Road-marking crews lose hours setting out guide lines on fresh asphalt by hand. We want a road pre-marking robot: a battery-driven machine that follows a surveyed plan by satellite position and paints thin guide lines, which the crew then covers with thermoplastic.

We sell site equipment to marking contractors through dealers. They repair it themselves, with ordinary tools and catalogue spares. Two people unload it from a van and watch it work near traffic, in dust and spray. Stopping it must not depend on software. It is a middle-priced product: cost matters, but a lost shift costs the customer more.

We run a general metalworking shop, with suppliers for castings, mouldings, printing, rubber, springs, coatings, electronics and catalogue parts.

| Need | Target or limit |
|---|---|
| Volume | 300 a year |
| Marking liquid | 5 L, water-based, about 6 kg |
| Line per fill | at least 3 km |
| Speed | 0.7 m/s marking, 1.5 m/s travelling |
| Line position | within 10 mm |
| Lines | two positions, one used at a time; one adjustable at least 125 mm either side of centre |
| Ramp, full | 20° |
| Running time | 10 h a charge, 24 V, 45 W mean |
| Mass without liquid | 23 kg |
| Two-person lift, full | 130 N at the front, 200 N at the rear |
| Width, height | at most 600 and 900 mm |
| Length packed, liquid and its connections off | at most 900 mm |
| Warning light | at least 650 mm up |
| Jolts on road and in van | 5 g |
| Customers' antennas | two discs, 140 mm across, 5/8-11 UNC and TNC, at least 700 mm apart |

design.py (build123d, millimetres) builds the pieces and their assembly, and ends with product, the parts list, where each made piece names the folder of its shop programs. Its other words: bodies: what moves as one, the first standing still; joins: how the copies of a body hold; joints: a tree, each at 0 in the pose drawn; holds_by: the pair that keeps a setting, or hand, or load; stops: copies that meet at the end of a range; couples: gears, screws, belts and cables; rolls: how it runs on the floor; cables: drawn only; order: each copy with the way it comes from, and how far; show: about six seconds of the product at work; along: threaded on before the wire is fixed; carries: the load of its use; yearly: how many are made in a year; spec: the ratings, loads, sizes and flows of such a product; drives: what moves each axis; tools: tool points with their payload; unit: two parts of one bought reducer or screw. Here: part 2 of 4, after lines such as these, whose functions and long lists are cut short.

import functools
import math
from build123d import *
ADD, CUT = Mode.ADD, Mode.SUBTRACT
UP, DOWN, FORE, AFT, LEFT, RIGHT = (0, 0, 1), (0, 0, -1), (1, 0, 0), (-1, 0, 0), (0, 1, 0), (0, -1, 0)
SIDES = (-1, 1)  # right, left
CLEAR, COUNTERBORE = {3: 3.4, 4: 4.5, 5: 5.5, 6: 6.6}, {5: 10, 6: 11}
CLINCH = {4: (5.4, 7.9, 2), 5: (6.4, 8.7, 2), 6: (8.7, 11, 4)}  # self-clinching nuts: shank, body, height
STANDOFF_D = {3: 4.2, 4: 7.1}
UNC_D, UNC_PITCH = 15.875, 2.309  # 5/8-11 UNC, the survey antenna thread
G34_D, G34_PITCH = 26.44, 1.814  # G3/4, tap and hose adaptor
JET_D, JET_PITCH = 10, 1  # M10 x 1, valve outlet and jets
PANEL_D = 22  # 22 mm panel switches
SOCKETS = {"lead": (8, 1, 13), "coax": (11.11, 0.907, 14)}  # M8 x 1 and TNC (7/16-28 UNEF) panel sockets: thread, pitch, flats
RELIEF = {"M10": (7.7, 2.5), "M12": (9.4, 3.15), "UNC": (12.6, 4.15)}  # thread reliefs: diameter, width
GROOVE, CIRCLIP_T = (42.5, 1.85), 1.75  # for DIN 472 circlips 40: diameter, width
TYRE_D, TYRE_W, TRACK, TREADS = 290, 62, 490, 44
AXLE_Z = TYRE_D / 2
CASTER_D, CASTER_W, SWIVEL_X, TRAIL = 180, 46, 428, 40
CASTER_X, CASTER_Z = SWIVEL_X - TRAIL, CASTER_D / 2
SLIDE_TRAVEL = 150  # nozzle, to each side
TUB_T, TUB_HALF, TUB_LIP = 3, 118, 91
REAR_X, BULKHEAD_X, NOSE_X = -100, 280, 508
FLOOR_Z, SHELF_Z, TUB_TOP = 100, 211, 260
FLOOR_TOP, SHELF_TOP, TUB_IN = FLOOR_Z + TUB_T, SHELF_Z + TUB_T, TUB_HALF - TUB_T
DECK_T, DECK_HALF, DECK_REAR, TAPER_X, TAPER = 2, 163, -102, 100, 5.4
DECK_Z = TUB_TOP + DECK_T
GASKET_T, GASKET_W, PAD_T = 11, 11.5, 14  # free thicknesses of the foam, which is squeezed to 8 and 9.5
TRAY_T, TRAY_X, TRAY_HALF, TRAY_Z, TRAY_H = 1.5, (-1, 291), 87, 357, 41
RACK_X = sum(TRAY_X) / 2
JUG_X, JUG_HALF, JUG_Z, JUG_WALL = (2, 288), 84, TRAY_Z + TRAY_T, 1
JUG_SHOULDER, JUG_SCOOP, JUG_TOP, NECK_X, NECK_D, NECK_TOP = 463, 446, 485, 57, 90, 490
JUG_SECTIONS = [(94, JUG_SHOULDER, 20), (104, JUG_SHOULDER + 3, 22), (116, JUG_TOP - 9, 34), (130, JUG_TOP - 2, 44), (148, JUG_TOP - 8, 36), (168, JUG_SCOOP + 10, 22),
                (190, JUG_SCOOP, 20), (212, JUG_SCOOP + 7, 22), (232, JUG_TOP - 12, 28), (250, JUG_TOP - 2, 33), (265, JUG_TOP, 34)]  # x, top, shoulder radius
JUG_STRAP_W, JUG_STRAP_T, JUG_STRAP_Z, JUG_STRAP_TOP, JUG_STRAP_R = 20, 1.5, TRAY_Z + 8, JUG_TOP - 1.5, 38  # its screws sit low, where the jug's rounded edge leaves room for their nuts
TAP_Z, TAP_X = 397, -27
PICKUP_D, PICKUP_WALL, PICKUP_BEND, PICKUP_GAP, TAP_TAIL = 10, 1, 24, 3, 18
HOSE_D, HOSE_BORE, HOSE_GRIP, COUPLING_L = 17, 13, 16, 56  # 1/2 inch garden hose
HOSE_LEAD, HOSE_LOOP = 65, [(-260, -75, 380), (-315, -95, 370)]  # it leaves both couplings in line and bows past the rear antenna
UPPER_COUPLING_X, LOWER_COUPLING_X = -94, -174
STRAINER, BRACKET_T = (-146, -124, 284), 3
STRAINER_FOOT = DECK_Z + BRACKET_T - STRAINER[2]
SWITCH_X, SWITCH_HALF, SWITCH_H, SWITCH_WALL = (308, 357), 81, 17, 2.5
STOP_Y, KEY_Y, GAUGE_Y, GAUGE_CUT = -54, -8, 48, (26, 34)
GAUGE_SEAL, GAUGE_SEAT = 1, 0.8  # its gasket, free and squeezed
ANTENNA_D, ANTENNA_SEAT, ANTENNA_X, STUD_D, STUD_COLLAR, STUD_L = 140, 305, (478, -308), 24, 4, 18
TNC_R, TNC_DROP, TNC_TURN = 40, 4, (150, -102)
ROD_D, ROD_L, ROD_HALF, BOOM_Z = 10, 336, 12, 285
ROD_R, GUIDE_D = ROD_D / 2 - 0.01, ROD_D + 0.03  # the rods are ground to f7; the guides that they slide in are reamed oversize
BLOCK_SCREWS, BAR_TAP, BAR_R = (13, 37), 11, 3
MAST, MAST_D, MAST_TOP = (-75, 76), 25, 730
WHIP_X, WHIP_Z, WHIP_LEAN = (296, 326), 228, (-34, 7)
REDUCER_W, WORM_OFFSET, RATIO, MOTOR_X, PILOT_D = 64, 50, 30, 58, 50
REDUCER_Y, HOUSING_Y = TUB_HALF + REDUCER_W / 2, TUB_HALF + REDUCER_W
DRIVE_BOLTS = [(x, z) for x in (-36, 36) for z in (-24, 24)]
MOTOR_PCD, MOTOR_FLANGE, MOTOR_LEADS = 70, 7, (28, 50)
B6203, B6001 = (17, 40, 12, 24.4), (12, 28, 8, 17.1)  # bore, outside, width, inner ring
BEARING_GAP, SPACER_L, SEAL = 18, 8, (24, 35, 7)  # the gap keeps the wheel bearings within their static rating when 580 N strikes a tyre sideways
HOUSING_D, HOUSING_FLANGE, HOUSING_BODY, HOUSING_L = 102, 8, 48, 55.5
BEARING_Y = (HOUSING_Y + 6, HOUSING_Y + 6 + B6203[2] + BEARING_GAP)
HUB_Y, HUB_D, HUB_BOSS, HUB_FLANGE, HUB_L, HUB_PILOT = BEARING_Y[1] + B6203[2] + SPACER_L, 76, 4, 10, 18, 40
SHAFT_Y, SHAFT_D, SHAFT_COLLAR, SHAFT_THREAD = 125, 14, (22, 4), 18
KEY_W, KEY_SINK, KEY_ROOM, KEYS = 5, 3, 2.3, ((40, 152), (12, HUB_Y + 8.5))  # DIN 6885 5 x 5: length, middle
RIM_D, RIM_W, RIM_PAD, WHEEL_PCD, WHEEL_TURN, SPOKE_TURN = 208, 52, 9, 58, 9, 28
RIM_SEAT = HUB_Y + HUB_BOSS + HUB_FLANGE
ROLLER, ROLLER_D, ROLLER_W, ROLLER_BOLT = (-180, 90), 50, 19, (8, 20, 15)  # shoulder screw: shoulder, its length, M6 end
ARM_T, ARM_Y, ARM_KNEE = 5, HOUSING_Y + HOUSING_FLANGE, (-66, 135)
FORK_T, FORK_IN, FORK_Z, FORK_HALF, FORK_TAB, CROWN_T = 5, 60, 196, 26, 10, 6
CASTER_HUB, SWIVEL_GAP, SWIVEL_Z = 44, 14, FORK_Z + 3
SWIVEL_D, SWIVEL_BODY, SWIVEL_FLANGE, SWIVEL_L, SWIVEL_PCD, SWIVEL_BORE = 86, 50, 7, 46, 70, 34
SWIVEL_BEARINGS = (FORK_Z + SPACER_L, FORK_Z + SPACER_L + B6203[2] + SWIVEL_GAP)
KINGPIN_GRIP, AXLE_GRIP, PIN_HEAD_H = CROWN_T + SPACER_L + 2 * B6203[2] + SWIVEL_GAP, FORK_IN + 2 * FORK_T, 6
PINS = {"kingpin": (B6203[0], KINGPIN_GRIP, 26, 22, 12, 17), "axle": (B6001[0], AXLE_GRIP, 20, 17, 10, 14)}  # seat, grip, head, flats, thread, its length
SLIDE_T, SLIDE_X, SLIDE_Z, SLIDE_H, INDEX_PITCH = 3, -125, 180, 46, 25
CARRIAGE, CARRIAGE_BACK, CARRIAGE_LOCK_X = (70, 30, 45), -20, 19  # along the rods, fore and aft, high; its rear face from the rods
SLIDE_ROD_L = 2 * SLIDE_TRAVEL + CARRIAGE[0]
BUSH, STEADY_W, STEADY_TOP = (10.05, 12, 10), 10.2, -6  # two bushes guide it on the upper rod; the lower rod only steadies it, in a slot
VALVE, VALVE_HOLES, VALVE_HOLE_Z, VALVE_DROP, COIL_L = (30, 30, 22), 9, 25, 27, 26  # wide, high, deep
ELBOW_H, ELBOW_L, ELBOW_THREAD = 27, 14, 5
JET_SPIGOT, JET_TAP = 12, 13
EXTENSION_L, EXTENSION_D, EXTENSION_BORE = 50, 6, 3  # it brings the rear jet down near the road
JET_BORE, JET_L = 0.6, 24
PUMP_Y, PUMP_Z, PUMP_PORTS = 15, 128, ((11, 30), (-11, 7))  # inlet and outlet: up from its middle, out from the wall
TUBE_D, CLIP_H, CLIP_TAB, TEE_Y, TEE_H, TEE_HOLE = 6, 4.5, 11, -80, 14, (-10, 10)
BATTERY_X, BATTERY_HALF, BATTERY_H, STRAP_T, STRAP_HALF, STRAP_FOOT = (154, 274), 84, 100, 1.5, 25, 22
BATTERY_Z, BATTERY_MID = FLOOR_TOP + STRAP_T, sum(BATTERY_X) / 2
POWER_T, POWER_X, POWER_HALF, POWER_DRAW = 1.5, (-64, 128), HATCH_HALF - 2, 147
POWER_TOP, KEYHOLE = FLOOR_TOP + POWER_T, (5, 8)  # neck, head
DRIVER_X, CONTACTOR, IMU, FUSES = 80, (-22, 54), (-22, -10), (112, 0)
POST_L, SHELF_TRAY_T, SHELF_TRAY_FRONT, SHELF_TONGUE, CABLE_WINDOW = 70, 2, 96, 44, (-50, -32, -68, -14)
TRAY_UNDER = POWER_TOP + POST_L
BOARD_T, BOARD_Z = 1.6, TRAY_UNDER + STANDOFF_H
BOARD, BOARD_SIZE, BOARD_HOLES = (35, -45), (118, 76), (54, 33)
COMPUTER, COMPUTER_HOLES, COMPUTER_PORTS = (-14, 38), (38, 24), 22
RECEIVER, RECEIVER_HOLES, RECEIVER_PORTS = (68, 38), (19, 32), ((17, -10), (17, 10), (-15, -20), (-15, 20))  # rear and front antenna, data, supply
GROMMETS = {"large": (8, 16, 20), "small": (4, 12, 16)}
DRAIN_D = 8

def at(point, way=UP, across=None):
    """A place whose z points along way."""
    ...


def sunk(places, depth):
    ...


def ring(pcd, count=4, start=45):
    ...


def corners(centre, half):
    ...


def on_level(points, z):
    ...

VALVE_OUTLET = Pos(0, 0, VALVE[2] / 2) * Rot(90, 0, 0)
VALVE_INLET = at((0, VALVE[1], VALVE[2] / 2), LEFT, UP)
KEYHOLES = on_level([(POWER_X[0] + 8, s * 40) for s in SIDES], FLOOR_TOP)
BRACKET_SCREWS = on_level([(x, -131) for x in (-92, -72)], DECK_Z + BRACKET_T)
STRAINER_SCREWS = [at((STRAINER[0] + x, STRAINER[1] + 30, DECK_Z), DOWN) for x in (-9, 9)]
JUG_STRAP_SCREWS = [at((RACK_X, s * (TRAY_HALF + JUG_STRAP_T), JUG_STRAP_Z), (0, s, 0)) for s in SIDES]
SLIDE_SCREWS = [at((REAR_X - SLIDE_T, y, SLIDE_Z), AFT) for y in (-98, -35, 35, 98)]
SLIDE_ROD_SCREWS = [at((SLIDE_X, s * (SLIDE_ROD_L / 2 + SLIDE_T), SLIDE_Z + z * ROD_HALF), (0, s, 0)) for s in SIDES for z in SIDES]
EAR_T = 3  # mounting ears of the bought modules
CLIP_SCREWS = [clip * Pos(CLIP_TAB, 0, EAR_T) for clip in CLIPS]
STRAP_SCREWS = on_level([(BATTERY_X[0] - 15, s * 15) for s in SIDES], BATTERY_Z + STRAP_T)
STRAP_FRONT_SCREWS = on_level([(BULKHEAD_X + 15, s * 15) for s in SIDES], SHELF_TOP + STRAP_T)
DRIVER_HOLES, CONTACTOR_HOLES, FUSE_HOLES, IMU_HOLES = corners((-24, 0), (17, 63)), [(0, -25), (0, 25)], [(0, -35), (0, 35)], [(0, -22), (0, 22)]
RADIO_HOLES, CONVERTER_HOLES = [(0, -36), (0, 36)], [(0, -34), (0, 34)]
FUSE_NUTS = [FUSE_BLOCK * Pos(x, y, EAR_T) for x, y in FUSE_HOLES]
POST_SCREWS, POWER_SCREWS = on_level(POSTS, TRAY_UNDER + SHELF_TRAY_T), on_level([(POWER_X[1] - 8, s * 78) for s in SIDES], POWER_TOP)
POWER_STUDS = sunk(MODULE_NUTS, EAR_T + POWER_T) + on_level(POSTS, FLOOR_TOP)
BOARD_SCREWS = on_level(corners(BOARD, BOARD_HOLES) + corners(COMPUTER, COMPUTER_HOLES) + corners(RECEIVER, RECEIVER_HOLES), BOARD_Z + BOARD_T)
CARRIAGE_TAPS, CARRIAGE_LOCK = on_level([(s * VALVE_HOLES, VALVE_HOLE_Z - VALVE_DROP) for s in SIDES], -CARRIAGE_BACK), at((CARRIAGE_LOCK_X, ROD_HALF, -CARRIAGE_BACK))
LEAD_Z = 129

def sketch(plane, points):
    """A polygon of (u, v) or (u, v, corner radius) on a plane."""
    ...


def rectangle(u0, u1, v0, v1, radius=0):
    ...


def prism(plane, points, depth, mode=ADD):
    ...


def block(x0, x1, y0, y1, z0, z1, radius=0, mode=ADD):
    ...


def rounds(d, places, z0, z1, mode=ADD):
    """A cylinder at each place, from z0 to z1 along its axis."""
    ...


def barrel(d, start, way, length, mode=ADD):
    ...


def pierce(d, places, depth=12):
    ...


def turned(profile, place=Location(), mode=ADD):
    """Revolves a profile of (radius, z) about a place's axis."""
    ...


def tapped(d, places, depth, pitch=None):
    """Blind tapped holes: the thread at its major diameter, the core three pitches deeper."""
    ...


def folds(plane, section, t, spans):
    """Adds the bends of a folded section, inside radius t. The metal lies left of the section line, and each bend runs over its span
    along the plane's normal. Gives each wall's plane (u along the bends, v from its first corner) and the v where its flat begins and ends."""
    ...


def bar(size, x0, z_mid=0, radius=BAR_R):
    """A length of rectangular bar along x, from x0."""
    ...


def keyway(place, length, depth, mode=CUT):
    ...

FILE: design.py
def make_bearing_housing():
    bore, first = B6203[1] / 2, BEARING_Y[0] - HOUSING_Y
    shoulder, seal, body = first + 2 * B6203[2] + BEARING_GAP, SEAL[1] / 2, HOUSING_BODY / 2
    groove, clip = GROOVE[0] / 2, first - GROOVE[1]
    with BuildPart() as housing:
        turned([(PILOT_D / 2 + 0.5, 0), (HOUSING_D / 2 - 0.5, 0), (HOUSING_D / 2, 0.5), (HOUSING_D / 2, HOUSING_FLANGE - 0.5), (HOUSING_D / 2 - 0.5, HOUSING_FLANGE),
                (body + 5, HOUSING_FLANGE), (body, HOUSING_FLANGE + 5), (body, HOUSING_L - 1), (body - 1, HOUSING_L), (seal + 0.5, HOUSING_L), (seal, HOUSING_L - 0.5), (seal, shoulder), (bore, shoulder),
                (bore, first), (groove, first), (groove, clip), (bore, clip), (bore, 3), (bore + 0.4, 2.6), (PILOT_D / 2, 2.6), (PILOT_D / 2, 0.5)])
        pierce(CLEAR[6], on_level(DRIVE_BOLTS, HOUSING_FLANGE))
    return housing.part


def make_hub():
    bore, face, pilot = B6203[0] / 2, HUB_BOSS + HUB_FLANGE, HUB_PILOT / 2 - 0.05
    with BuildPart() as hub:
        turned([(bore + 0.5, 0), (16, 0), (16, HUB_BOSS), (HUB_D / 2 - 0.5, HUB_BOSS), (HUB_D / 2, HUB_BOSS + 0.5), (HUB_D / 2, face - 0.5), (HUB_D / 2 - 0.5, face),
                (pilot, face), (pilot, HUB_L - 0.8), (pilot - 0.8, HUB_L), (bore, HUB_L), (bore, 0.5)])
        block(0, bore + KEY_ROOM, -KEY_W / 2, KEY_W / 2, 0, HUB_L, 0, CUT)
        pierce(6, on_level(ring(WHEEL_PCD), face), HUB_FLANGE)
    return hub.part


SPACERS = {"wheel inner": (17.1, SEAL[0], BEARING_GAP), "wheel outer": (34, 39.9, BEARING_GAP), "hub": (17.1, SEAL[0], SPACER_L), "caster short": (12.1, 16, SPACER_L), "swivel inner": (17.1, 24, SWIVEL_GAP),
           "swivel outer": (34, 39.9, SWIVEL_GAP), "caster inner": (12.1, 16, CASTER_HUB - 2 * B6001[2])}  # bore, outside, length


def make_spacer(kind):
    bore, outside, length = SPACERS[kind]
    a, b, c = bore / 2, outside / 2, 0.3
    with BuildPart() as spacer:
        turned([(a + c, 0), (b - c, 0), (b, c), (b, length - c), (b - c, length), (a + c, length), (a, length - c), (a, c)])
    return spacer.part


def make_roller_arm():
    """Flat, about the drive axle; the bearing housing's two rear screws clamp it."""
    (bolt_x, bolt_z), (x, z) = DRIVE_BOLTS[0], (ROLLER[0], ROLLER[1] - AXLE_Z)
    front, high = bolt_x + 12, 12 - bolt_z
    with BuildPart() as arm:
        prism(Plane.XY, [(front, high, 6), (bolt_x - 12, high, 8), (ARM_KNEE[0], ARM_KNEE[1] - AXLE_Z, 20), (x - 16, z + 9, 11), (x - 9, z - 16, 11), (front, -high, 6)], ARM_T)
        rounds(HOUSING_BODY + 12, [Location()], 0, ARM_T, CUT)
        pierce(CLEAR[6], on_level([*DRIVE_BOLTS[:2], (x, z)], ARM_T))
    return arm.part


# Caster

def make_fork_crown():
    half, y = FORK_IN / 2 + FORK_T + 6, (FORK_IN + FORK_T) / 2
    with BuildPart() as crown:
        block(-FORK_HALF, FORK_HALF, -half, half, -CROWN_T, 0, 3)
        for s in SIDES:
            block(-FORK_TAB - 0.1, FORK_TAB + 0.1, s * y - FORK_T / 2 - 0.1, s * y + FORK_T / 2 + 0.1, -CROWN_T, 0, 0, CUT)
        pierce(B6203[0] + 0.2, [Location()])
    return crown.part


def make_fork_leg():
    """Flat, with the top of the crown at y = 0; its tab is welded into the crown."""
    axle_y = CASTER_Z - FORK_Z
    with BuildPart() as leg:
        prism(Plane.XY, [(-FORK_TAB, -0.5), (-FORK_TAB, -CROWN_T), (-FORK_HALF, -CROWN_T), (-FORK_HALF, -26, 20), (-TRAIL - 24, axle_y - 20, 14), (9 - TRAIL, axle_y - 20, 14),
                         (FORK_HALF, -26, 20), (FORK_HALF, -CROWN_T), (FORK_TAB, -CROWN_T), (FORK_TAB, -0.5)], FORK_T)
        pierce(B6001[0] + 0.3, on_level([(-TRAIL, axle_y)], FORK_T))
    return leg.part


def make_pin(kind):
    """A fitted bolt; its head bears on z = 0."""
    seat, grip, head, flats, d, length = PINS[kind]
    high, r, end, (relief, wide) = PIN_HEAD_H, seat / 2, grip - 1, RELIEF[f"M{d}"]
    with BuildPart() as pin:
        turned([(0, -high), (head / 2 - 0.8, -high), (head / 2, 0.8 - high), (head / 2, 0), (r, 0), (r, end - 0.5), (r - 0.5, end), (relief / 2, end), (relief / 2, end + wide), (d / 2, end + wide),
                (d / 2, end + length - 0.1 * d), (0.4 * d, end + length), (0, end + length)])
        for s in SIDES:
            block(-head, head, s * flats / 2, s * head, -high, 0, 0, CUT)
    return pin.part


def make_kingpin():
    return make_pin("kingpin")


def make_caster_axle():
    return make_pin("axle")


def make_swivel_housing():
    bore, first, face, body = B6203[1] / 2, SWIVEL_BEARINGS[0] - SWIVEL_Z, SHELF_Z - SWIVEL_Z, SWIVEL_BODY / 2
    shoulder, under = first + 2 * B6203[2] + SWIVEL_GAP, face - SWIVEL_FLANGE
    groove, clip = GROOVE[0] / 2, first - GROOVE[1]
    with BuildPart() as housing:
        turned([(bore + 0.5, 0), (body - 0.5, 0), (body, 0.5), (body, under), (SWIVEL_D / 2 - 0.5, under), (SWIVEL_D / 2, under + 0.5), (SWIVEL_D / 2, face - 0.5), (SWIVEL_D / 2 - 0.5, face),
                (body, face), (body, SWIVEL_L - 1), (body - 1, SWIVEL_L), (SWIVEL_BORE / 2, SWIVEL_L), (SWIVEL_BORE / 2, shoulder), (bore, shoulder),
                (bore, first), (groove, first), (groove, clip), (bore, clip), (bore, 0.5)])
        pierce(CLEAR[6], on_level(ring(SWIVEL_PCD), face))
    return housing.part


# Nozzle slide and paint circuit

def make_slide_bracket():
    t, half, span = SLIDE_T, SLIDE_ROD_L / 2, (SLIDE_Z - SLIDE_H / 2, SLIDE_Z + SLIDE_H / 2)
    with BuildPart() as bracket:
        web, ear = folds(Plane.XY, [(REAR_X, 0), (REAR_X, half + t), (SLIDE_X - 12, half + t)], t, [span])
        prism(web[0], rectangle(*span, *web[1:]), t)
        prism(ear[0], [(span[0], ear[1]), (span[1], ear[1]), (span[1], ear[2], 8), (span[0], ear[2], 8)], t)
        mirror(about=Plane.XZ)
        pierce(CLEAR[5], SLIDE_SCREWS + SLIDE_ROD_SCREWS, 4)
        pierce(CLEAR[4], CLIP_SCREWS[:2])
        for offset in range(INDEX_PITCH - SLIDE_TRAVEL, SLIDE_TRAVEL, INDEX_PITCH):  # index notches, read at the carriage's right end; the deep one is the centre
            y, deep = offset - CARRIAGE[0] / 2, 3 if offset else 6
            prism(Plane.YZ.offset(REAR_X - t), [(y - 2, span[1]), (y, span[1] - deep), (y + 2, span[1])], t, CUT)
    return bracket.part


def make_nozzle_carriage():
    """Drawn like the boom's blocks, rods along x; the valve sits on its +z face."""
    length, deep, high = CARRIAGE
    face = -CARRIAGE_BACK
    with BuildPart() as carriage:
        bar((length, high, deep), -length / 2, face - deep / 2)
        r, x = BUSH[1] / 2, length / 2
        turned([(0, -x), (r + 0.5, -x), (r, 0.5 - x), (r, x - 0.5), (r + 0.5, x), (0, x)], at((0, ROD_HALF, 0), FORE), CUT)
        block(-x, x, -high / 2, STEADY_TOP, -STEADY_W / 2, STEADY_W / 2, 0, CUT)
        tapped(4, CARRIAGE_TAPS, BAR_TAP)
        pierce(5, [CARRIAGE_LOCK], face)
    return carriage.part


PICKUP_START, PICKUP_MOUTH = (JUG_X[0] + 2, 0, TAP_Z), (JUG_X[0] + TAP_TAIL + 4 + PICKUP_BEND, 0, JUG_Z + JUG_WALL + PICKUP_GAP)


def make_pickup_tube():  # a rigid bend, which draws the 1.7 L that lie under the tap
    with BuildPart() as tube:
        with BuildLine():
            FilletPolyline(PICKUP_START, (PICKUP_MOUTH[0], 0, TAP_Z), PICKUP_MOUTH, radius=PICKUP_BEND)
        with BuildSketch(Plane(PICKUP_START, z_dir=FORE)):
            Circle(PICKUP_D / 2)
            Circle(PICKUP_D / 2 - PICKUP_WALL, mode=CUT)
        sweep()
    return tube.part


def make_strainer_bracket():
    x, y, _ = STRAINER
    with BuildPart() as bracket:
        prism(Plane.XY.offset(DECK_Z), [(x - 20, y - 15, 6), (-63, y - 15, 3), (-63, y + 1, 3), (DECK_REAR + 3, y + 1, 3), (DECK_REAR - 14, y + 39, 6), (x - 20, y + 39, 6)], BRACKET_T)
        pierce(CLEAR[4], BRACKET_SCREWS + STRAINER_SCREWS)
        pierce(12, on_level([(x, y + 12)], DECK_Z + BRACKET_T))
    return bracket.part


# Battery and electronics mounts

def make_battery_tray():
    t, x0, x1, half = STRAP_T, BATTERY_X[0], BATTERY_X[1] - 3, BATTERY_HALF + 2 * STRAP_T + 0.5
    with BuildPart() as tray:
        floor, lip = folds(Plane.YZ, [(0, FLOOR_TOP), (half, FLOOR_TOP), (half, FLOOR_TOP + 16)], t, [(x0, x1)])
        reach = STRAP_FOOT + t
        prism(floor[0], [(x0 - reach, 0), (x1, 0), (x1, floor[2]), (x0, floor[2]), (x0, STRAP_HALF + 20, 3), (x0 - reach, STRAP_HALF, 3)], t)
        prism(lip[0], [(x0, lip[1]), (x1, lip[1]), (x1, lip[2], 3), (x0, lip[2], 3)], t)
        mirror(about=Plane.XZ)
        pierce(CLEAR[5], STRAP_SCREWS)
    return tray.part


def make_battery_strap():  # from the floor over the pack to the nose shelf; the pack stands against the bulkhead, as far forward as the caster lets it
    t, x0, span = STRAP_T, BATTERY_X[0] - 0.5, (-STRAP_HALF, STRAP_HALF)
    section = [(x0 - STRAP_FOOT - 1, BATTERY_Z), (x0, BATTERY_Z), (x0, SHELF_TOP), (BULKHEAD_X + STRAP_FOOT + 1, SHELF_TOP)]
    with BuildPart() as strap:
        for plane, v0, v1 in folds(Plane.XZ, section, t, [span] * 2):
            prism(plane, rectangle(*span, v0, v1), t)
        pierce(CLEAR[5], STRAP_SCREWS + STRAP_FRONT_SCREWS)
    return strap.part


def make_battery_pad():
    with BuildPart() as pad:
        block(-35, 35, 3 - STRAP_HALF, STRAP_HALF - 3, 0, PAD_T, 4)
    return pad.part


def make_power_tray():
    (x0, x1), r = POWER_X, KEYHOLE[0] / 2 + 0.15
    with BuildPart() as tray:
        block(x0, x1, -POWER_HALF, POWER_HALF, FLOOR_TOP, POWER_TOP, 5)
        for stud in KEYHOLES:  # open slots with a lead-in
            x, y, _ = stud.position
            prism(Plane.XY.offset(FLOOR_TOP), [(x0, y - r - 4), (x0 + 4, y - r), (x + r, y - r, 2), (x + r, y + r, 2), (x0 + 4, y + r), (x0, y + r + 4)], POWER_T, CUT)
        pierce(4, sunk(POWER_STUDS, -POWER_T))
        pierce(CLEAR[5], POWER_SCREWS)
    return tray.part


def make_electronics_tray():  # its tongue carries the fuses, and leaves the motors' plugs open to the hatch
    half = [(POWER_X[1], SHELF_TONGUE, 5), (SHELF_TRAY_FRONT, SHELF_TONGUE, 3), (SHELF_TRAY_FRONT, POWER_HALF, 5), (POWER_X[0], POWER_HALF, 5)]
    with BuildPart() as tray:
        prism(Plane.XY.offset(TRAY_UNDER), half + [(x, -y, r) for x, y, r in half[::-1]], SHELF_TRAY_T)
        pierce(CLEAR[4], POST_SCREWS)
        pierce(4, FUSE_NUTS)
        pierce(STANDOFF_D[3], BOARD_SCREWS, 14)
        block(*CABLE_WINDOW, TRAY_UNDER, BOARD_Z, 6, CUT)
        for (x, y), (dx, dy) in ((BOARD, BOARD_HOLES), (COMPUTER, COMPUTER_HOLES)):
            block(x - dx + 14, x + dx - 14, y - dy + 10, y + dy - 10, TRAY_UNDER, BOARD_Z, 6, CUT)
    return tray.part


def make_control_board():
    with BuildPart() as board:
        block(-BOARD_SIZE[0] / 2, BOARD_SIZE[0] / 2, -BOARD_SIZE[1] / 2, BOARD_SIZE[1] / 2, 0, BOARD_T)
        pierce(3.2, on_level(corners((0, 0), BOARD_HOLES), BOARD_T))
    return board.part


# Bought: wheels

def make_tyre():
    r, w, bead = TYRE_D / 2, TYRE_W / 2, RIM_D / 2 - 8
    half = [(bead, 23), (bead + 8.2, 23), (bead + 9, w - 4), (r - 26, w, 20), (r - 6, w - 3, 9), (r, 8, 40)]
    with BuildPart() as tyre:
        turned(half + [(p[0], -p[1], *p[2:]) for p in half[::-1]])
        turned([(bead, -18), (r - 24, 5 - w, 12), (r - 11, -18, 8), (r - 11, 18, 8), (r - 24, w - 5, 12), (bead, 18)], mode=CUT)
        for z in (-15, 0, 15):
            turned(rectangle(r - 5, r + 1, z - 1.2, z + 1.2), mode=CUT)
        rows = ((-24, 9, 17), (-7.5, 4, 14), (7.5, 4, 14), (24, 9, 17))  # four staggered rows of tread blocks: middle, depth, width
        add([Rot(0, 0, 360 * (n + k % 2 / 2) / TREADS) * Solid.make_box(2 * deep, 2.6, wide, Plane((r - deep, -1.3, z - wide / 2))) for k, (z, deep, wide) in enumerate(rows) for n in range(TREADS)], mode=CUT)
    return tyre.part


def make_rim():
    r, w, seat, bead = RIM_D / 2, RIM_W / 2, RIM_SEAT - TRACK / 2, RIM_D / 2 - 8
    with BuildPart() as rim:
        for s in SIDES:
            with BuildSketch(Plane.XY.offset(seat - 2)) as spokes:
                with PolarLocations(0, 5, start_angle=SPOKE_TURN):
                    Polygon((30, s * 3), (bead - 2, s * 9.5), (bead - 2, s * 15), (30, s * 11), align=None)
            extrude(spokes.sketch, amount=w - seat + 2, dir=UP)
        turned([(0, seat + RIM_PAD), (38, seat + RIM_PAD), (62, w - 4), (bead, w), (0, w + 1)], mode=CUT)
        turned([(0, seat - 3), (bead, seat - 3), (44, seat), (0, seat)], mode=CUT)
        turned([(r, -w), (r, -23), (bead, -23), (bead, 23), (r, 23), (r, w, 1), (r - 5, w, 1), (bead - 3, 20), (bead - 3, -20), (r - 5, -w)])
        turned(rectangle(HUB_PILOT / 2, 38, seat, seat + RIM_PAD))
        pierce(CLEAR[6], on_level(ring(WHEEL_PCD), seat + RIM_PAD))
        barrel(7, Vector(bead - 2, 0, 12).rotate(Axis.Z, SPOKE_TURN + 36), tuple(Vector(-1, 0, 0.35).rotate(Axis.Z, SPOKE_TURN + 36).normalized()), 20)  # air valve
    return rim.part


def make_hub_cap():
    base = RIM_SEAT + RIM_PAD - TRACK / 2
    with BuildPart() as cap:
        turned([(18, base - 4), (HUB_PILOT / 2 + 0.04, base - 4), (HUB_PILOT / 2 + 0.04, base), (22, base), (21, base + 15, 4), (0, base + 16), (0, base + 14), (18, base + 13)])
    return cap.part


def make_caster_tyre():
    r, w = CASTER_D / 2, CASTER_W / 2
    half = [(55, w - 5), (58, w - 2), (r - 16, w, 14), (r, 10, 12)]
    with BuildPart() as tyre:
        turned(half + [(p[0], -p[1], *p[2:]) for p in half[::-1]])
        for z, depth in ((-13, 6), (-4.5, 3), (4.5, 3), (13, 6)):
            turned(rectangle(r - depth, r + 1, z - 1, z + 1), mode=CUT)
    return tyre.part


def make_caster_rim():
    w, seat = CASTER_HUB / 2, CASTER_HUB / 2 - B6001[2]
    half = [(11.5, seat), (B6001[1] / 2 - 0.04, seat), (B6001[1] / 2 - 0.04, w), (19, w), (20, 3), (50, 3), (51, 18), (55, 18)]
    with BuildPart() as rim:
        turned(half + [(r, -z) for r, z in half[::-1]])
        with PolarLocations(35.5, 5):
            Box(33, 5, 28)
    return rim.part


def make_roller():
    r, a = ROLLER_D / 2, ROLLER_BOLT[0] / 2 + 0.1
    half = [(a, 0), (8, 0), (9, 6), (r - 6, 6), (r - 5, 0), (r, 0, 4)]
    with BuildPart() as roller:
        turned(half + [(p[0], ROLLER_W - p[1], *p[2:]) for p in half[::-1]])
    return roller.part


# Bought: reducer and motor

def make_reducer_case():
    w, worm = REDUCER_W / 2, (MOTOR_X, 0, WORM_OFFSET)
    with BuildPart() as case:
        prism(Plane.XZ.offset(-w), rectangle(-46, 46, -42, 40, 14), REDUCER_W)
        barrel(46, (-44, 0, WORM_OFFSET), FORE, 92)
        prism(Plane.YZ.offset(MOTOR_X - 11), rectangle(-31, 31, WORM_OFFSET - 31, WORM_OFFSET + 38, 3), 11)
        barrel(PILOT_D - 0.04, (0, -w - 2.5, 0), LEFT, REDUCER_W + 5)
        barrel(73, (0, -14, 0), LEFT, 28, CUT)
        barrel(25.1, (0, -w - 3, 0), LEFT, REDUCER_W + 6, CUT)
        barrel(30, (-26, 0, WORM_OFFSET), FORE, 52, CUT)
        barrel(20.1, worm, AFT, 97, CUT)
        barrel(PILOT_D, worm, AFT, 3, CUT)
        pierce(CLEAR[6], [at((x, w, z), LEFT) for x, z in DRIVE_BOLTS], REDUCER_W)
        pierce(5, [at((MOTOR_X, y, WORM_OFFSET + z), FORE) for y, z in ring(MOTOR_PCD)], 11)
    return case.part


def make_reducer_wheel():
    w = REDUCER_W / 2 + 1
    with BuildPart() as wheel:
        turned([(7, -w), (12.5, -w), (12.5, -13.9), (17, -13.9), (17, -8), (35.5, -8), (35.5, 8), (17, 8), (17, 13.9), (12.5, 13.9), (12.5, w), (7, w)])
        block(0, SHAFT_D / 2 + KEY_ROOM, -KEY_W / 2, KEY_W / 2, -w, w, 0, CUT)
    return wheel.part


def make_reducer_worm():
    with BuildPart() as worm:
        turned([(0, -96), (10, -96), (10, -83.9), (14, -83.9), (14, -32.1), (10, -32.1), (10, -4), (5.5, -4), (5.5, -29), (0, -29)])
        block(0, 7.3, -2, 2, -29, -4, 0, CUT)
    return worm.part


def make_motor_housing():
    with BuildPart() as housing:
        block(-30, 30, -30, 30, 0, MOTOR_FLANGE, 4)
        rounds(PILOT_D - 0.04, [Location()], -2.8, 0)
        rounds(58, [Location()], 0, 58)
        for z in MOTOR_LEADS:
            barrel(11, (27, 0, z), FORE, 8)
        turned([(0, -3), (8, -3), (8, 0), (14, 0), (14, 9), (26.5, 9), (26.5, 51), (11, 51), (11, 58), (0, 58)], mode=CUT)
        pierce(CLEAR[5], on_level(ring(MOTOR_PCD), MOTOR_FLANGE))
    return housing.part


def make_motor_stator():
    with BuildPart() as stator:
        turned(rectangle(15.5, 26.5, 12, 48))
        with Locations((0, 0, 30)):
            with PolarLocations(19, 12):
                Box(9, 2.5, 36, mode=CUT)
    return stator.part


def make_motor_rotor():
    with BuildPart() as rotor:
        turned([(0, -28), (5, -28), (5.5, -27.5), (5.5, -1), (6, -1), (6, 8.1), (8, 8.1), (8, 13), (15, 13), (15, 47), (6, 47), (6, 50.9), (4, 50.9), (4, 61), (20, 61), (20, 64), (4, 64),  # magnets, brake disc
                (4, 82), (13, 82), (13, 83), (0, 83)])  # code disc
        block(3, 7, -2, 2, -26, -8)
    return rotor.part


def make_ring(bore, outside, width):
    with BuildPart() as part:
        turned(rectangle(bore / 2, outside / 2, 0, width))
    return part.part


def make_motor_brake():
    with BuildPart() as brake:
        turned([(12, 58), (25, 58), (25, 78), (6, 78), (6, 64.2), (21, 64.2), (21, 60.8), (12, 60.8)])
    return brake.part


def make_motor_encoder():
    with BuildPart() as encoder:
        turned([(6, 78), (17, 78), (17, 90), (0, 90), (0, 84), (14, 84), (14, 81), (6, 81)])
    return encoder.part


def make_motor_band():
    with BuildPart() as band:
        turned([(26, 58), (30, 58, 1), (30, 64, 1), (26, 64)])
    return band.part


def make_motor_cover():
    with BuildPart() as cover:
        turned([(27, 64), (28.5, 64), (28.5, 102, 25), (0, 102), (0, 100.5), (27, 100.5, 23.5)])
    return cover.part


# Bought: bearings and fasteners

def make_inner_ring(size):
    return make_ring(size[0], size[3], size[2])


def make_outer_ring(size):
    return make_ring(size[3] + 0.5, size[1], size[2])


def make_circlip():
    bore, groove = B6203[1], GROOVE[0]
    with BuildPart() as clip:
        turned(rectangle(groove / 2 - bore / 10, groove / 2, 0, CIRCLIP_T))
        block(0, groove, -bore / 8, bore / 8, 0, CIRCLIP_T, 0, CUT)
    return clip.part


def make_seal():
    a, b, w = SEAL[0] / 2, SEAL[1] / 2 + 0.1, SEAL[2]  # its rubber skin is 0.2 over the bore
    with BuildPart() as seal:
        turned([(b, 0), (b, w), (a + 0.8, w), (a, 2.5), (a + 1.5, 1.5), (a + 2, w - 1.5), (b - 1.5, w - 1.5), (b - 1.5, 0)])
    return seal.part


def make_key(length):
    with BuildPart() as key:
        keyway(Location(), length, KEY_W, ADD)
    return key.part


def hexagon(flats, z0, z1, mode=ADD):
    prism(Plane.XY.offset(z0), ring(flats / math.cos(math.pi / 6), 6, 0), z1 - z0, mode)


def shank(d, length):
    turned([(0, 0), (d / 2, 0), (d / 2, 0.1 * d - length), (0.4 * d, -length), (0, -length)])


@functools.cache
def make_screw(standard, d, length):
    with BuildPart() as screw:
        shank(d, length)
        if standard == "ISO4762":
            r = {4: 3.5, 5: 4.25, 6: 5}[d]
            turned([(0, 0), (r, 0), (r, 0.9 * d), (r - 0.1 * d, d), (0, d)])
            hexagon(d - 1, 0.45 * d, d, CUT)
        elif standard == "ISO7380":
            r, h = {3: 2.85, 4: 3.8, 5: 4.75, 6: 5.25}[d], 0.55 * d
            turned([(0, 0), (r, 0), (r, 0.15 * h), (0.9 * r, 0.4 * h), (0.42 * r, h), (0, h)])
            hexagon({3: 2, 4: 2.5, 5: 3, 6: 4}[d], 0.4 * h, h, CUT)
        elif standard == "ISO4017":
            hexagon(10, 0, 4)
        else:
            turned([(0, 0), (2.75, 0), (2.75, 1.4), (1.8, 2.4), (0, 2.4)])
    return screw.part


@functools.cache
def make_locknut(d):
    flats, body, high = {4: (7, 3.2, 5), 6: (10, 5.2, 7), 10: (17, 6.5, 10), 12: (19, 8, 12)}[d]
    with BuildPart() as nut:
        hexagon(flats, 0, body)
        turned([(0, body), (0.47 * flats, body), (0.4 * flats, high), (0, high)])
        rounds(d, [Location()], 0, high, CUT)
    return nut.part


@functools.cache
def make_clinch_nut(d):
    stem, body, high = CLINCH[d]
    with BuildPart() as nut:
        turned([(d / 2, -0.9), (stem / 2, -0.9), (stem / 2, 0), (body / 2, 0), (body / 2, high), (d / 2, high)])
    return nut.part


def make_stud(length):
    with BuildPart() as stud:
        turned([(0, 0), (2, 0), (2, length - 0.45), (1.55, length), (0, length)])
    return stud.part


def make_hex_nut(d, flats, high):
    with BuildPart() as nut:
        hexagon(flats, 0, high)
        rounds(d, [Location()], 0, high, CUT)
    return nut.part


def make_thumb_screw():
    """Its tip stands on z = 0."""
    with BuildPart() as screw:
        turned([(0, 0), (2, 0), (2.5, 0.5), (2.5, 20), (4.5, 20), (4.5, 24), (8, 24, 1), (8, 31, 1), (0, 31)])
        with Locations((0, 0, 28)):
            with PolarLocations(8.6, 10):
                Cylinder(1.4, 9, mode=CUT)
    return screw.part


def make_grommet(size, wall):
    bore, hole, rim = (d / 2 for d in GROMMETS[size])
    with BuildPart() as grommet:
        turned([(bore, 2), (rim, 2, 0.8), (rim, 0), (hole, 0), (hole, -wall), (hole + 0.7, -wall), (hole - 0.5, -wall - 3), (bore, -wall - 3)])
    return grommet.part


def make_drain():
    """Its flange bears on z = 0, outside; the slots in its barb let the floor run dry."""
    r = DRAIN_D / 2
    with BuildPart() as drain:
        turned([(0, 10), (1.5, 10), (r, 2), (r + 3, 2, 0.8), (r + 3, 0), (r, 0), (r, -TUB_T), (r + 0.7, -TUB_T), (r - 0.5, -TUB_T - 3), (2.5, -TUB_T - 3), (2.5, 2), (0, 9)])
        block(-r - 1, r + 1, -1, 1, -TUB_T - 3, -TUB_T, 0, CUT)
    return drain.part


def make_socket(kind):
    """Put through the wall from inside, with its pigtail on; z = 0 is the wall's outer face."""
    d, _, flats = SOCKETS[kind]
    with BuildPart() as socket:
        turned([(0, -15), (d / 2, -15), (d / 2, 10.5), (d / 2 - 0.5, 11), (0, 11)])
        hexagon(flats, -TUB_T - 3, -TUB_T)
    return socket.part


def make_lead_plug():
    with BuildPart() as plug:
        turned([(4, 5), (5.5, 5), (5.5, 13), (4.5, 14), (4.5, 23, 2), (0, 23), (0, 11), (4, 11)])
        barrel(7, (0, 0, 19), FORE, 18)
    return plug.part


def make_coax_plug():
    r = SOCKETS["coax"][0] / 2
    with BuildPart() as plug:
        turned([(r, 5), (7.5, 5), (7.5, 18), (4, 19), (3, 34), (0, 34), (0, 11), (r, 11)])
    return plug.part


def make_keyhole_stud():
    """Pressed in until its serrated collar lies flush with the floor."""
    neck, head, shank_r, gap = KEYHOLE[0] / 2, KEYHOLE[1] / 2, CLINCH[4][0] / 2, POWER_T + 0.2
    with BuildPart() as stud:
        turned([(0, -TUB_T), (shank_r, -TUB_T), (shank_r, -1.5), (shank_r + 0.15, -1.5), (shank_r + 0.15, 0), (neck, 0), (neck, gap), (head - 0.5, gap), (head, gap + 0.5), (head, gap + 2), (0, gap + 2)])
    return stud.part


def make_shoulder_screw():
    """Its shoulder bears on z = 0."""
    d, length, end = ROLLER_BOLT
    with BuildPart() as screw:
        shank(6, end)
        turned([(0, 0), (d / 2, 0), (d / 2, length), (6.5, length), (6.5, length + 5), (6, length + 5.5), (0, length + 5.5)])
        hexagon(4, length + 2.2, length + 5.5, CUT)
    return screw.part


def make_rod(length):
    with BuildPart() as rod:
        r = ROD_R
        turned([(0, 0), (r - 0.5, 0), (r, 0.5), (r, length - 0.5), (r - 0.5, length), (0, length)])
        pierce(5, [at((0, 0, 0), DOWN), at((0, 0, length))], 14)
    return rod.part


# Bought: jug, hose and paint circuit

def jug_body(wall):
    """Lofted over the scoop for the handle, between two straight, rounded ends; wall shrinks it to the room inside."""
    half, bottom = JUG_HALF - wall, JUG_Z + wall
    sections = [sketch(Plane.YZ.offset(x), [(-half, bottom, 18 - wall), (half, bottom, 18 - wall), (half, top - wall, r - wall), (-half, top - wall, r - wall)]) for x, top, r in JUG_SECTIONS]
    with BuildPart() as body:
        for k, way in ((0, AFT), (-1, FORE)):
            with BuildPart() as end:
                extrude(sections[k], amount=abs(JUG_X[k] - JUG_SECTIONS[k][0]) - wall, dir=way)
                fillet(end.faces().sort_by(Axis.X)[k].edges(), 16 - wall)
        loft(sections)
    return body.part

def make_jug():
    neck, outlet = [at((NECK_X, 0, 0))], at((JUG_X[0], 0, TAP_Z), AFT)
    with BuildPart() as jug:
        add(jug_body(0))
        rounds(NECK_D, neck, JUG_SHOULDER - 20, NECK_TOP)
        barrel(18, (130, 0, JUG_TOP - 11), FORE, 128)  # carrying handle
        rounds(34, [outlet], -8, 8)
        add(jug_body(JUG_WALL), mode=CUT)
        rounds(NECK_D - 9, neck, JUG_SHOULDER - 21, NECK_TOP, CUT)
        barrel(18 - 2 * JUG_WALL, (129, 0, JUG_TOP - 11), FORE, 130, CUT)
        rounds(G34_D, [outlet], -9, 8, CUT)
    return jug.part


def make_jug_cap():
    r = NECK_D / 2
    with BuildPart() as cap:
        turned([(r, -22), (r + 4, -22), (r + 4, 3), (r - 6, 3), (r - 8, 6), (0, 6), (0, 3), (r - 10, 3), (r - 10, 0), (r, 0)])
        prism(Plane.XY.offset(-3), [(*ring(2 * (r + (13 if k % 2 else 5.5)), 20, 0)[k], 4) for k in range(20)], 5)
        rounds(NECK_D, [Location()], -22, 0, CUT)
        pierce(8, on_level([(3, 24)], 6))
    return cap.part


def make_vent_cap():
    with BuildPart() as vent:
        turned([(1, -6), (4, -6), (4, 0), (12.5, 0), (12.5, 9, 2), (1, 9)])
    return vent.part


def make_jug_strap():
    """Over the jug's handle and down the tray's sides, with its buckle on the right."""
    foot = JUG_STRAP_Z - 6
    with BuildPart() as strap:
        for out, mode in ((JUG_STRAP_T, ADD), (0, CUT)):
            half, top, radius = TRAY_HALF + out, JUG_STRAP_TOP + out, JUG_STRAP_R + out
            prism(Plane.YZ.offset(RACK_X - JUG_STRAP_W / 2), [(-half, foot), (half, foot), (half, top, radius), (-half, top, radius)], JUG_STRAP_W, mode)
        block(RACK_X - 13, RACK_X + 13, -TRAY_HALF - 8, -TRAY_HALF, TRAY_Z + 46, TRAY_Z + 86, 2)
        pierce(CLEAR[4], JUG_STRAP_SCREWS)
    return strap.part


def make_tap_body():
    """Along z from the jug's boss; its plug stands along y, and its socket for the pickup lies in the jug."""
    plug, tail, tip = JUG_X[0] - 8 - TAP_X, PICKUP_D / 2 + 2.5, -8 - TAP_TAIL
    with BuildPart() as tap:
        turned([(0, tip), (tail, tip), (tail, -8), (G34_D / 2, -8), (G34_D / 2, 0), (16, 0), (16, 4), (12, 4), (12, 42), (16, 42), (16, 47), (G34_D / 2, 47), (G34_D / 2, 58), (0, 58)])
        barrel(26, (0, -14, plug), LEFT, 38)
        barrel(18.1, (0, -11, plug), LEFT, 35, CUT)
        rounds(9, [Location()], -4, 58, CUT)
        grip, floor = PICKUP_D / 2 - 0.1, JUG_X[0] - 8 - PICKUP_START[0]
        turned([(0, tip), (grip + 0.5, tip), (grip, tip + 1), (grip, floor), (4, floor), (4, 0), (0, 0)], mode=CUT)
    return tap.part


def make_tap_plug():
    with BuildPart() as plug:
        turned([(0, -11), (9, -11), (9, 24.2), (13, 24.2), (13, 36, 4), (0, 36)])
        prism(Plane.XZ.offset(-6), [(0, 27), (0, 35), (-16, 35, 6), (-32, 43, 3), (-35, 35, 3), (-18, 27, 6)], 12)
        barrel(9, (-10, 0, 0), FORE, 20, CUT)
    return plug.part


def nipple(z):
    """The profile of a 16 mm garden hose nipple that stands on z."""
    return [(8, z), (8, z + 4), (7.3, z + 5), (7.3, z + 8), (8, z + 8), (8, z + 19), (6.5, z + 21), (4.5, z + 21)]


def make_tap_adaptor():
    length = JUG_X[0] - 8 - 47 - UPPER_COUPLING_X
    with BuildPart() as adaptor:
        turned([(4.5, 11), (G34_D / 2, 11), (G34_D / 2, 0), (17, 0, 1), (17, 14, 1), (15, 16), (15, 28), (18, 30, 1), (18, length - 3, 2), (12, length), *nipple(length)])
    return adaptor.part


def make_coupling():
    hose = COUPLING_L - HOSE_GRIP
    with BuildPart() as coupling:
        turned([(10.5, 0), (13, 0), (13, 28), (16, 29), (16, 46, 3), (13, COUPLING_L, 2), (HOSE_D / 2, COUPLING_L), (HOSE_D / 2, hose),
                (HOSE_BORE / 2 + 0.02, hose), (HOSE_BORE / 2 + 0.02, COUPLING_L - 2), (HOSE_BORE / 2 - 0.6, COUPLING_L), (4.5, COUPLING_L), (4.5, 21), (6.5, 21), (8.05, 19),  # hose tail
                (8.05, 7.9), (7.4, 7.9), (7.4, 6), (8.6, 3.5), (9.2, 3.5), (9.2, 18), (10.5, 18)])  # sprung claws
        with Locations((0, 0, 9)):
            with PolarLocations(8.3, 6):
                Box(3, 1.5, 18, mode=CUT)
        with Locations((0, 0, 39)):
            with PolarLocations(16.8, 12):
                Cylinder(1.8, 16, mode=CUT)
    return coupling.part


def make_coupling_sleeve():
    with BuildPart() as sleeve:
        turned([(13, 1), (17.5, 1, 1.5), (17.5, 6), (16, 10), (16, 21), (17.5, 24), (17.5, 28, 1), (13, 28)])
    return sleeve.part


def make_hose():
    upper, lower = Vector(UPPER_COUPLING_X - COUPLING_L, 0, TAP_Z), Vector(LOWER_COUPLING_X - COUPLING_L, *STRAINER[1:])
    grip, lead = Vector(HOSE_GRIP, 0, 0), Vector(HOSE_LEAD, 0, 0)
    with BuildPart() as hose:
        with BuildLine():
            Line(upper + grip, upper)
            Bezier(upper, upper - lead, *HOSE_LOOP, lower - lead, lower)
            Line(lower, lower + grip)
        with BuildSketch(Plane(upper + grip, z_dir=AFT)):
            Circle(HOSE_D / 2)
            Circle(HOSE_BORE / 2, mode=CUT)
        sweep()
    return hose.part


def make_strainer():
    reach, foot = STRAINER[0] - LOWER_COUPLING_X, STRAINER_FOOT
    with BuildPart() as strainer:
        turned([(0, -17), (17, -17, 8), (19, 44, 7), (0, 44)], at((0, 0, 0), LEFT))
        turned([(0, 0), (14, 0), (14, reach), *nipple(reach), (0, reach + 21)], at((0, 0, 0), AFT))
        block(-15, 15, 2, 37, foot, -6, 3)
        barrel(11, (0, 12, foot - 10), UP, 12)
        barrel(24, (0, -10, 0), LEFT, 34, CUT)
        barrel(9, (0, 0, 0), AFT, reach + 21, CUT)
        barrel(4, (0, 12, 0), DOWN, 10 - foot, CUT)
        pierce(4, [at((x, 30, foot), DOWN) for x in (-9, 9)], 9)
    return strainer.part


def make_pump():
    """On its foot, which lies on z = 0; the ports point along +x."""
    with BuildPart() as pump:
        block(-67, 67, -12, 12, 0, EAR_T, 4)
        barrel(37, (-50, 0, 21), FORE, 66)
        prism(Plane.YZ.offset(16), rectangle(-20, 20, 1, 41, 6), 34)
        for y, z in PUMP_PORTS:
            barrel(10, (50, y, z), FORE, 10)
            barrel(4, (30, y, z), FORE, 30, CUT)
        block(28, 36, -14, 14, 4, 34, 0, CUT)
        pierce(CLEAR[4], on_level([(-60, 0), (60, 0)], EAR_T), EAR_T)
    return pump.part


def make_tee():
    ports, middle = (FORE, AFT, LEFT), (0, 0, TEE_H / 2)
    with BuildPart() as tee:
        block(TEE_HOLE[0] - 5, 5, -5, TEE_HOLE[1] + 5, 0, TEE_H, 3)
        for way in ports:
            barrel(11, middle, way, 17)
        for way in ports:
            barrel(4, middle, way, 17, CUT)
        pierce(CLEAR[4], on_level([TEE_HOLE], TEE_H), TEE_H)
    return tee.part


def make_clip(d):
    """The tube or lead runs along y."""
    high = CLIP_H + (d - TUBE_D) / 2
    with BuildPart() as clip:
        barrel(2 * high, (0, -5, high), LEFT, 10)
        block(0, CLIP_TAB + 5, -5, 5, 0, EAR_T)
        barrel(d + 0.1, (0, -5, high), LEFT, 10, CUT)
        pierce(CLEAR[4], on_level([(CLIP_TAB, 0)], EAR_T))
    return clip.part


def make_elbow():
    """Screwed into the face z = 0; its swivel port points along x."""
    with BuildPart() as elbow:
        hexagon(10, 0, 6)
        turned([(0, -ELBOW_THREAD), (3, -ELBOW_THREAD), (3, 6), (4.5, 6), (4.5, ELBOW_H + 4.5, 3), (0, ELBOW_H + 4.5)])
        barrel(11, (0, 0, ELBOW_H), FORE, ELBOW_L)
        rounds(3.5, [Location()], -ELBOW_THREAD, ELBOW_H + 1, CUT)
        barrel(4, (0, 0, ELBOW_H), FORE, ELBOW_L, CUT)
    return elbow.part


def make_valve():
    """Its back lies on z = 0; the paint goes in at +y and out at -y, and the coil lies along x."""
    wide, high, deep = VALVE
    with BuildPart() as valve:
        block(-wide / 2, wide / 2, 0, high, 0, deep, 2)
        barrel(20, (wide / 2, 10.5, deep / 2), FORE, COIL_L)
        rounds(JET_D, [VALVE_OUTLET], 0, JET_SPIGOT)
        rounds(3, [VALVE_OUTLET], -high, JET_SPIGOT, CUT)
        pierce(6, [VALVE_INLET], ELBOW_THREAD + 2)
        pierce(CLEAR[4], on_level([(s * VALVE_HOLES, VALVE_HOLE_Z) for s in SIDES], deep), deep)
    return valve.part


def make_jet():
    with BuildPart() as jet:
        hexagon(14, 0, 15)
        turned([(0, 15), (6, 15), (2, JET_L), (0, JET_L)])
        turned([(0, 0), (JET_D / 2, 0), (JET_D / 2, JET_TAP), (2, JET_TAP), (JET_BORE / 2, JET_L - 1), (JET_BORE / 2, JET_L), (0, JET_L)], mode=CUT)
    return jet.part


def make_jet_extension():
    """It screws on the valve's outlet as a jet does, and ends in an outlet of the same kind."""
    with BuildPart() as extension:
        hexagon(14, 0, 15)
        rounds(EXTENSION_D, [Location()], 0, EXTENSION_L)
        hexagon(14, EXTENSION_L - 4, EXTENSION_L)
        rounds(JET_D, [Location()], EXTENSION_L, EXTENSION_L + JET_SPIGOT)
        rounds(JET_D, [Location()], 0, JET_TAP, CUT)
        rounds(EXTENSION_BORE, [Location()], 0, EXTENSION_L + JET_SPIGOT, CUT)
    return extension.part


# Bought: antennas, beacon and switches

def make_antenna_base():
    r = ANTENNA_D / 2
    with BuildPart() as base:
        turned([(UNC_D / 2, 0), (27, 0, 3), (36, 14, 6), (r - 6, 24, 6), (r, 28, 2), (r, 32), (0, 32), (0, 18), (UNC_D / 2, 18)])
        barrel(12, (TNC_R, 0, TNC_DROP), UP, 16)  # TNC socket with its plug
    return base.part


def make_radome():
    r = ANTENNA_D / 2
    with BuildPart() as radome:
        turned([(r - 2, 32), (r, 32), (r, 38, 4), (36, 44, 120), (0, 45), (0, 43), (36, 42, 120), (r - 2, 36)])
    return radome.part


def make_beacon_base():
    with BuildPart() as base:
        turned([(MAST_D / 2 + 0.05, -16), (29, -16, 3), (30, 6), (5, 6), (5, 0), (MAST_D / 2 + 0.05, 0)])
    return base.part


def make_beacon_lens():
    ribs = [p for z in range(14, 52, 6) for p in ((31.5, z), (32.3, z + 3))]
    with BuildPart() as lens:
        turned([(29, 6), (32.5, 6), (32.5, 11), *ribs, (31.5, 58), (29, 58)])
    return lens.part


def make_beacon_lamp():
    with BuildPart() as lamp:
        hexagon(30, 6, 50)
    return lamp.part


def make_beacon_cap():
    with BuildPart() as cap:
        turned([(0, 58), (33, 58), (33, 69, 3), (0, 71)])
    return cap.part


def make_whip(length, lean):
    """On its SMA bulkhead, whose flange bears on z = 0."""
    way = (math.sin(math.radians(lean)), math.cos(math.radians(lean)), 0)
    with BuildPart() as whip:
        rounds(6.35, [Location()], -9, 0)
        hexagon(10, 0, 3)
        turned([(0, 3), (5, 3), (5, 26, 4), (0, 26)])
        turned([(0, -14), (5.5, -14, 2), (5.5, length / 3), (3.8, length, 2), (0, length)], at((0, 0, 20), way, UP))
    return whip.part


def make_puck():
    with BuildPart() as puck:
        turned([(2, -10), (6, -10), (6, 0), (21, 0), (20, 16, 5), (0, 17), (0, -4), (2, -4)])
    return puck.part


def make_panel_switch(collar, depth):
    with BuildPart() as switch:
        turned([(0, -depth), (10, -depth), (10, -14), (PANEL_D / 2, -14), (PANEL_D / 2, 0), (collar / 2, 0), (collar / 2, 3, 1), (0, 3)])
    return switch.part


def make_stop_button():
    with BuildPart() as button:
        turned([(0, 3), (13, 3), (13, 10), (14.5, 11), (14.5, 17, 2), (0, 18)])
    return button.part


def make_key_lever():
    with BuildPart() as lever:
        turned([(0, 3), (11, 3), (10, 7), (0, 7)])
        block(-12, 12, -2.5, 2.5, 7, 15, 2)
    return lever.part


def make_gauge():
    x, y = GAUGE_CUT[0] / 2 - 0.1, GAUGE_CUT[1] / 2 - 0.1
    with BuildPart() as gauge:
        block(-x - 3, x + 3, -y - 3, y + 3, 0, 6, 3)
        block(-x, x, -y, y, -24, 0)
        block(3 - x, x - 3, 3 - y, y - 3, 5.5, 6, 1, CUT)
        for s in SIDES:  # spring catches
            prism(Plane.YZ.offset(-4), [(s * y, -SWITCH_WALL - GAUGE_SEAT), (s * (y + 0.6), -SWITCH_WALL - GAUGE_SEAT), (s * y, -9)], 8)
    return gauge.part


def make_gauge_gasket():
    x, y = GAUGE_CUT[0] / 2, GAUGE_CUT[1] / 2
    with BuildPart() as gasket:
        block(-x - 2.7, x + 2.7, -y - 2.7, y + 2.7, 0, GAUGE_SEAL, 3)
        block(-x, x, -y, y, 0, GAUGE_SEAL, 0, CUT)
    return gasket.part


def make_charge_socket():  # with its cap screwed on
    with BuildPart() as socket:
        turned([(0, -14), (8, -14), (8, 0), (10, 0), (10, 10, 2), (0, 10)])
    return socket.part


# Bought: battery and modules

def make_battery():
    x = (BATTERY_X[1] - BATTERY_X[0]) / 2
    with BuildPart() as battery:
        block(-x, x, -BATTERY_HALF, BATTERY_HALF, 0, BATTERY_H, 6)
        chamfer(battery.faces().sort_by(Axis.Z)[-1].edges(), 2)
        for y, half in ((-48, 13), (56, 8)):  # XT90 and XT30 keyed plugs
            block(-x - 12, -x, y - half, y + half, 50, 62, 2)
    return battery.part


def module(size, holes, high, sockets):
    """A cased module on its mounting plate; sockets are (x, y, z, size x, size y, size z)."""
    x, y = (max(half, *(abs(h[k]) + 5 for h in holes)) for k, half in enumerate(size))
    with BuildPart() as unit:
        block(-x, x, -y, y, 0, EAR_T, 3)
        block(-size[0], size[0], -size[1], size[1], EAR_T, high, 3)
        for socket in sockets:
            with Locations(socket[:3]):
                Box(*socket[3:])
        pierce(CLEAR[4], on_level(holes, EAR_T), EAR_T)
    return unit.part


def make_motor_driver():
    leads = [(MOTOR_X + x - DRIVER_X, s * 58, LEAD_Z - POWER_TOP, 14, 8, 10) for x in MOTOR_LEADS for s in SIDES]
    return module((48, 55), DRIVER_HOLES, 34, leads + [(-51, y, 26, 8, 12, 10) for y in (-30, 0, 30)])


def make_contactor():
    return module((18, 18), CONTACTOR_HOLES, 38, [(0, y, 41, 8, 8, 6) for y in (-10, 10)] + [(-20, 0, 20, 6, 10, 8)])


def make_fuse_block():
    return module((16, 26), FUSE_HOLES, 22, [(x, y, 14, 8, 6, 8) for x, y in corners((0, 0), (8, 27))] + [(0, 12, 23, 8, 8, 4)])


def make_imu():
    return module((16, 16), IMU_HOLES, 14, [(-18, 0, 9, 6, 10, 6)])


def make_radio():
    return module((13, 29), RADIO_HOLES, 20, [(-2, -30, WHIP_Z - SHELF_TOP, 7, 3, 7), (0, 30, WHIP_Z - SHELF_TOP, 10, 3, 6)])


def make_converter():
    return module((16, 27), CONVERTER_HOLES, 20, [(x, 28, 13, 8, 3, 7) for x in (-10, 10)])


def make_card(holes, parts):
    x, y = holes[0] + 4, holes[1] + 4
    with BuildPart() as card:
        block(-x, x, -y, y, 0, BOARD_T, 3)
        for px, py, long, wide, high in parts:
            block(px - long / 2, px + long / 2, py - wide / 2, py + wide / 2, BOARD_T, BOARD_T + high)
        pierce(3.2, on_level(corners((0, 0), holes), BOARD_T))
    return card.part


def make_computer():
    return make_card(COMPUTER_HOLES, [(0, 0, 30, 24, 10)] + [(i * COMPUTER_PORTS, j * COMPUTER_PORTS, 10, 6, 9) for i in (-1, 0, 1) for j in SIDES])


def make_receiver():
    return make_card(RECEIVER_HOLES, [(0, 0, 24, 26, 4)] + [(x, y, 7, 7, 9) for x, y in RECEIVER_PORTS])


def make_post():
    with BuildPart() as post:
        hexagon(7, 0, POST_L)
        pierce(4, [at((0, 0, 0), DOWN), at((0, 0, POST_L))], 12)
    return post.part
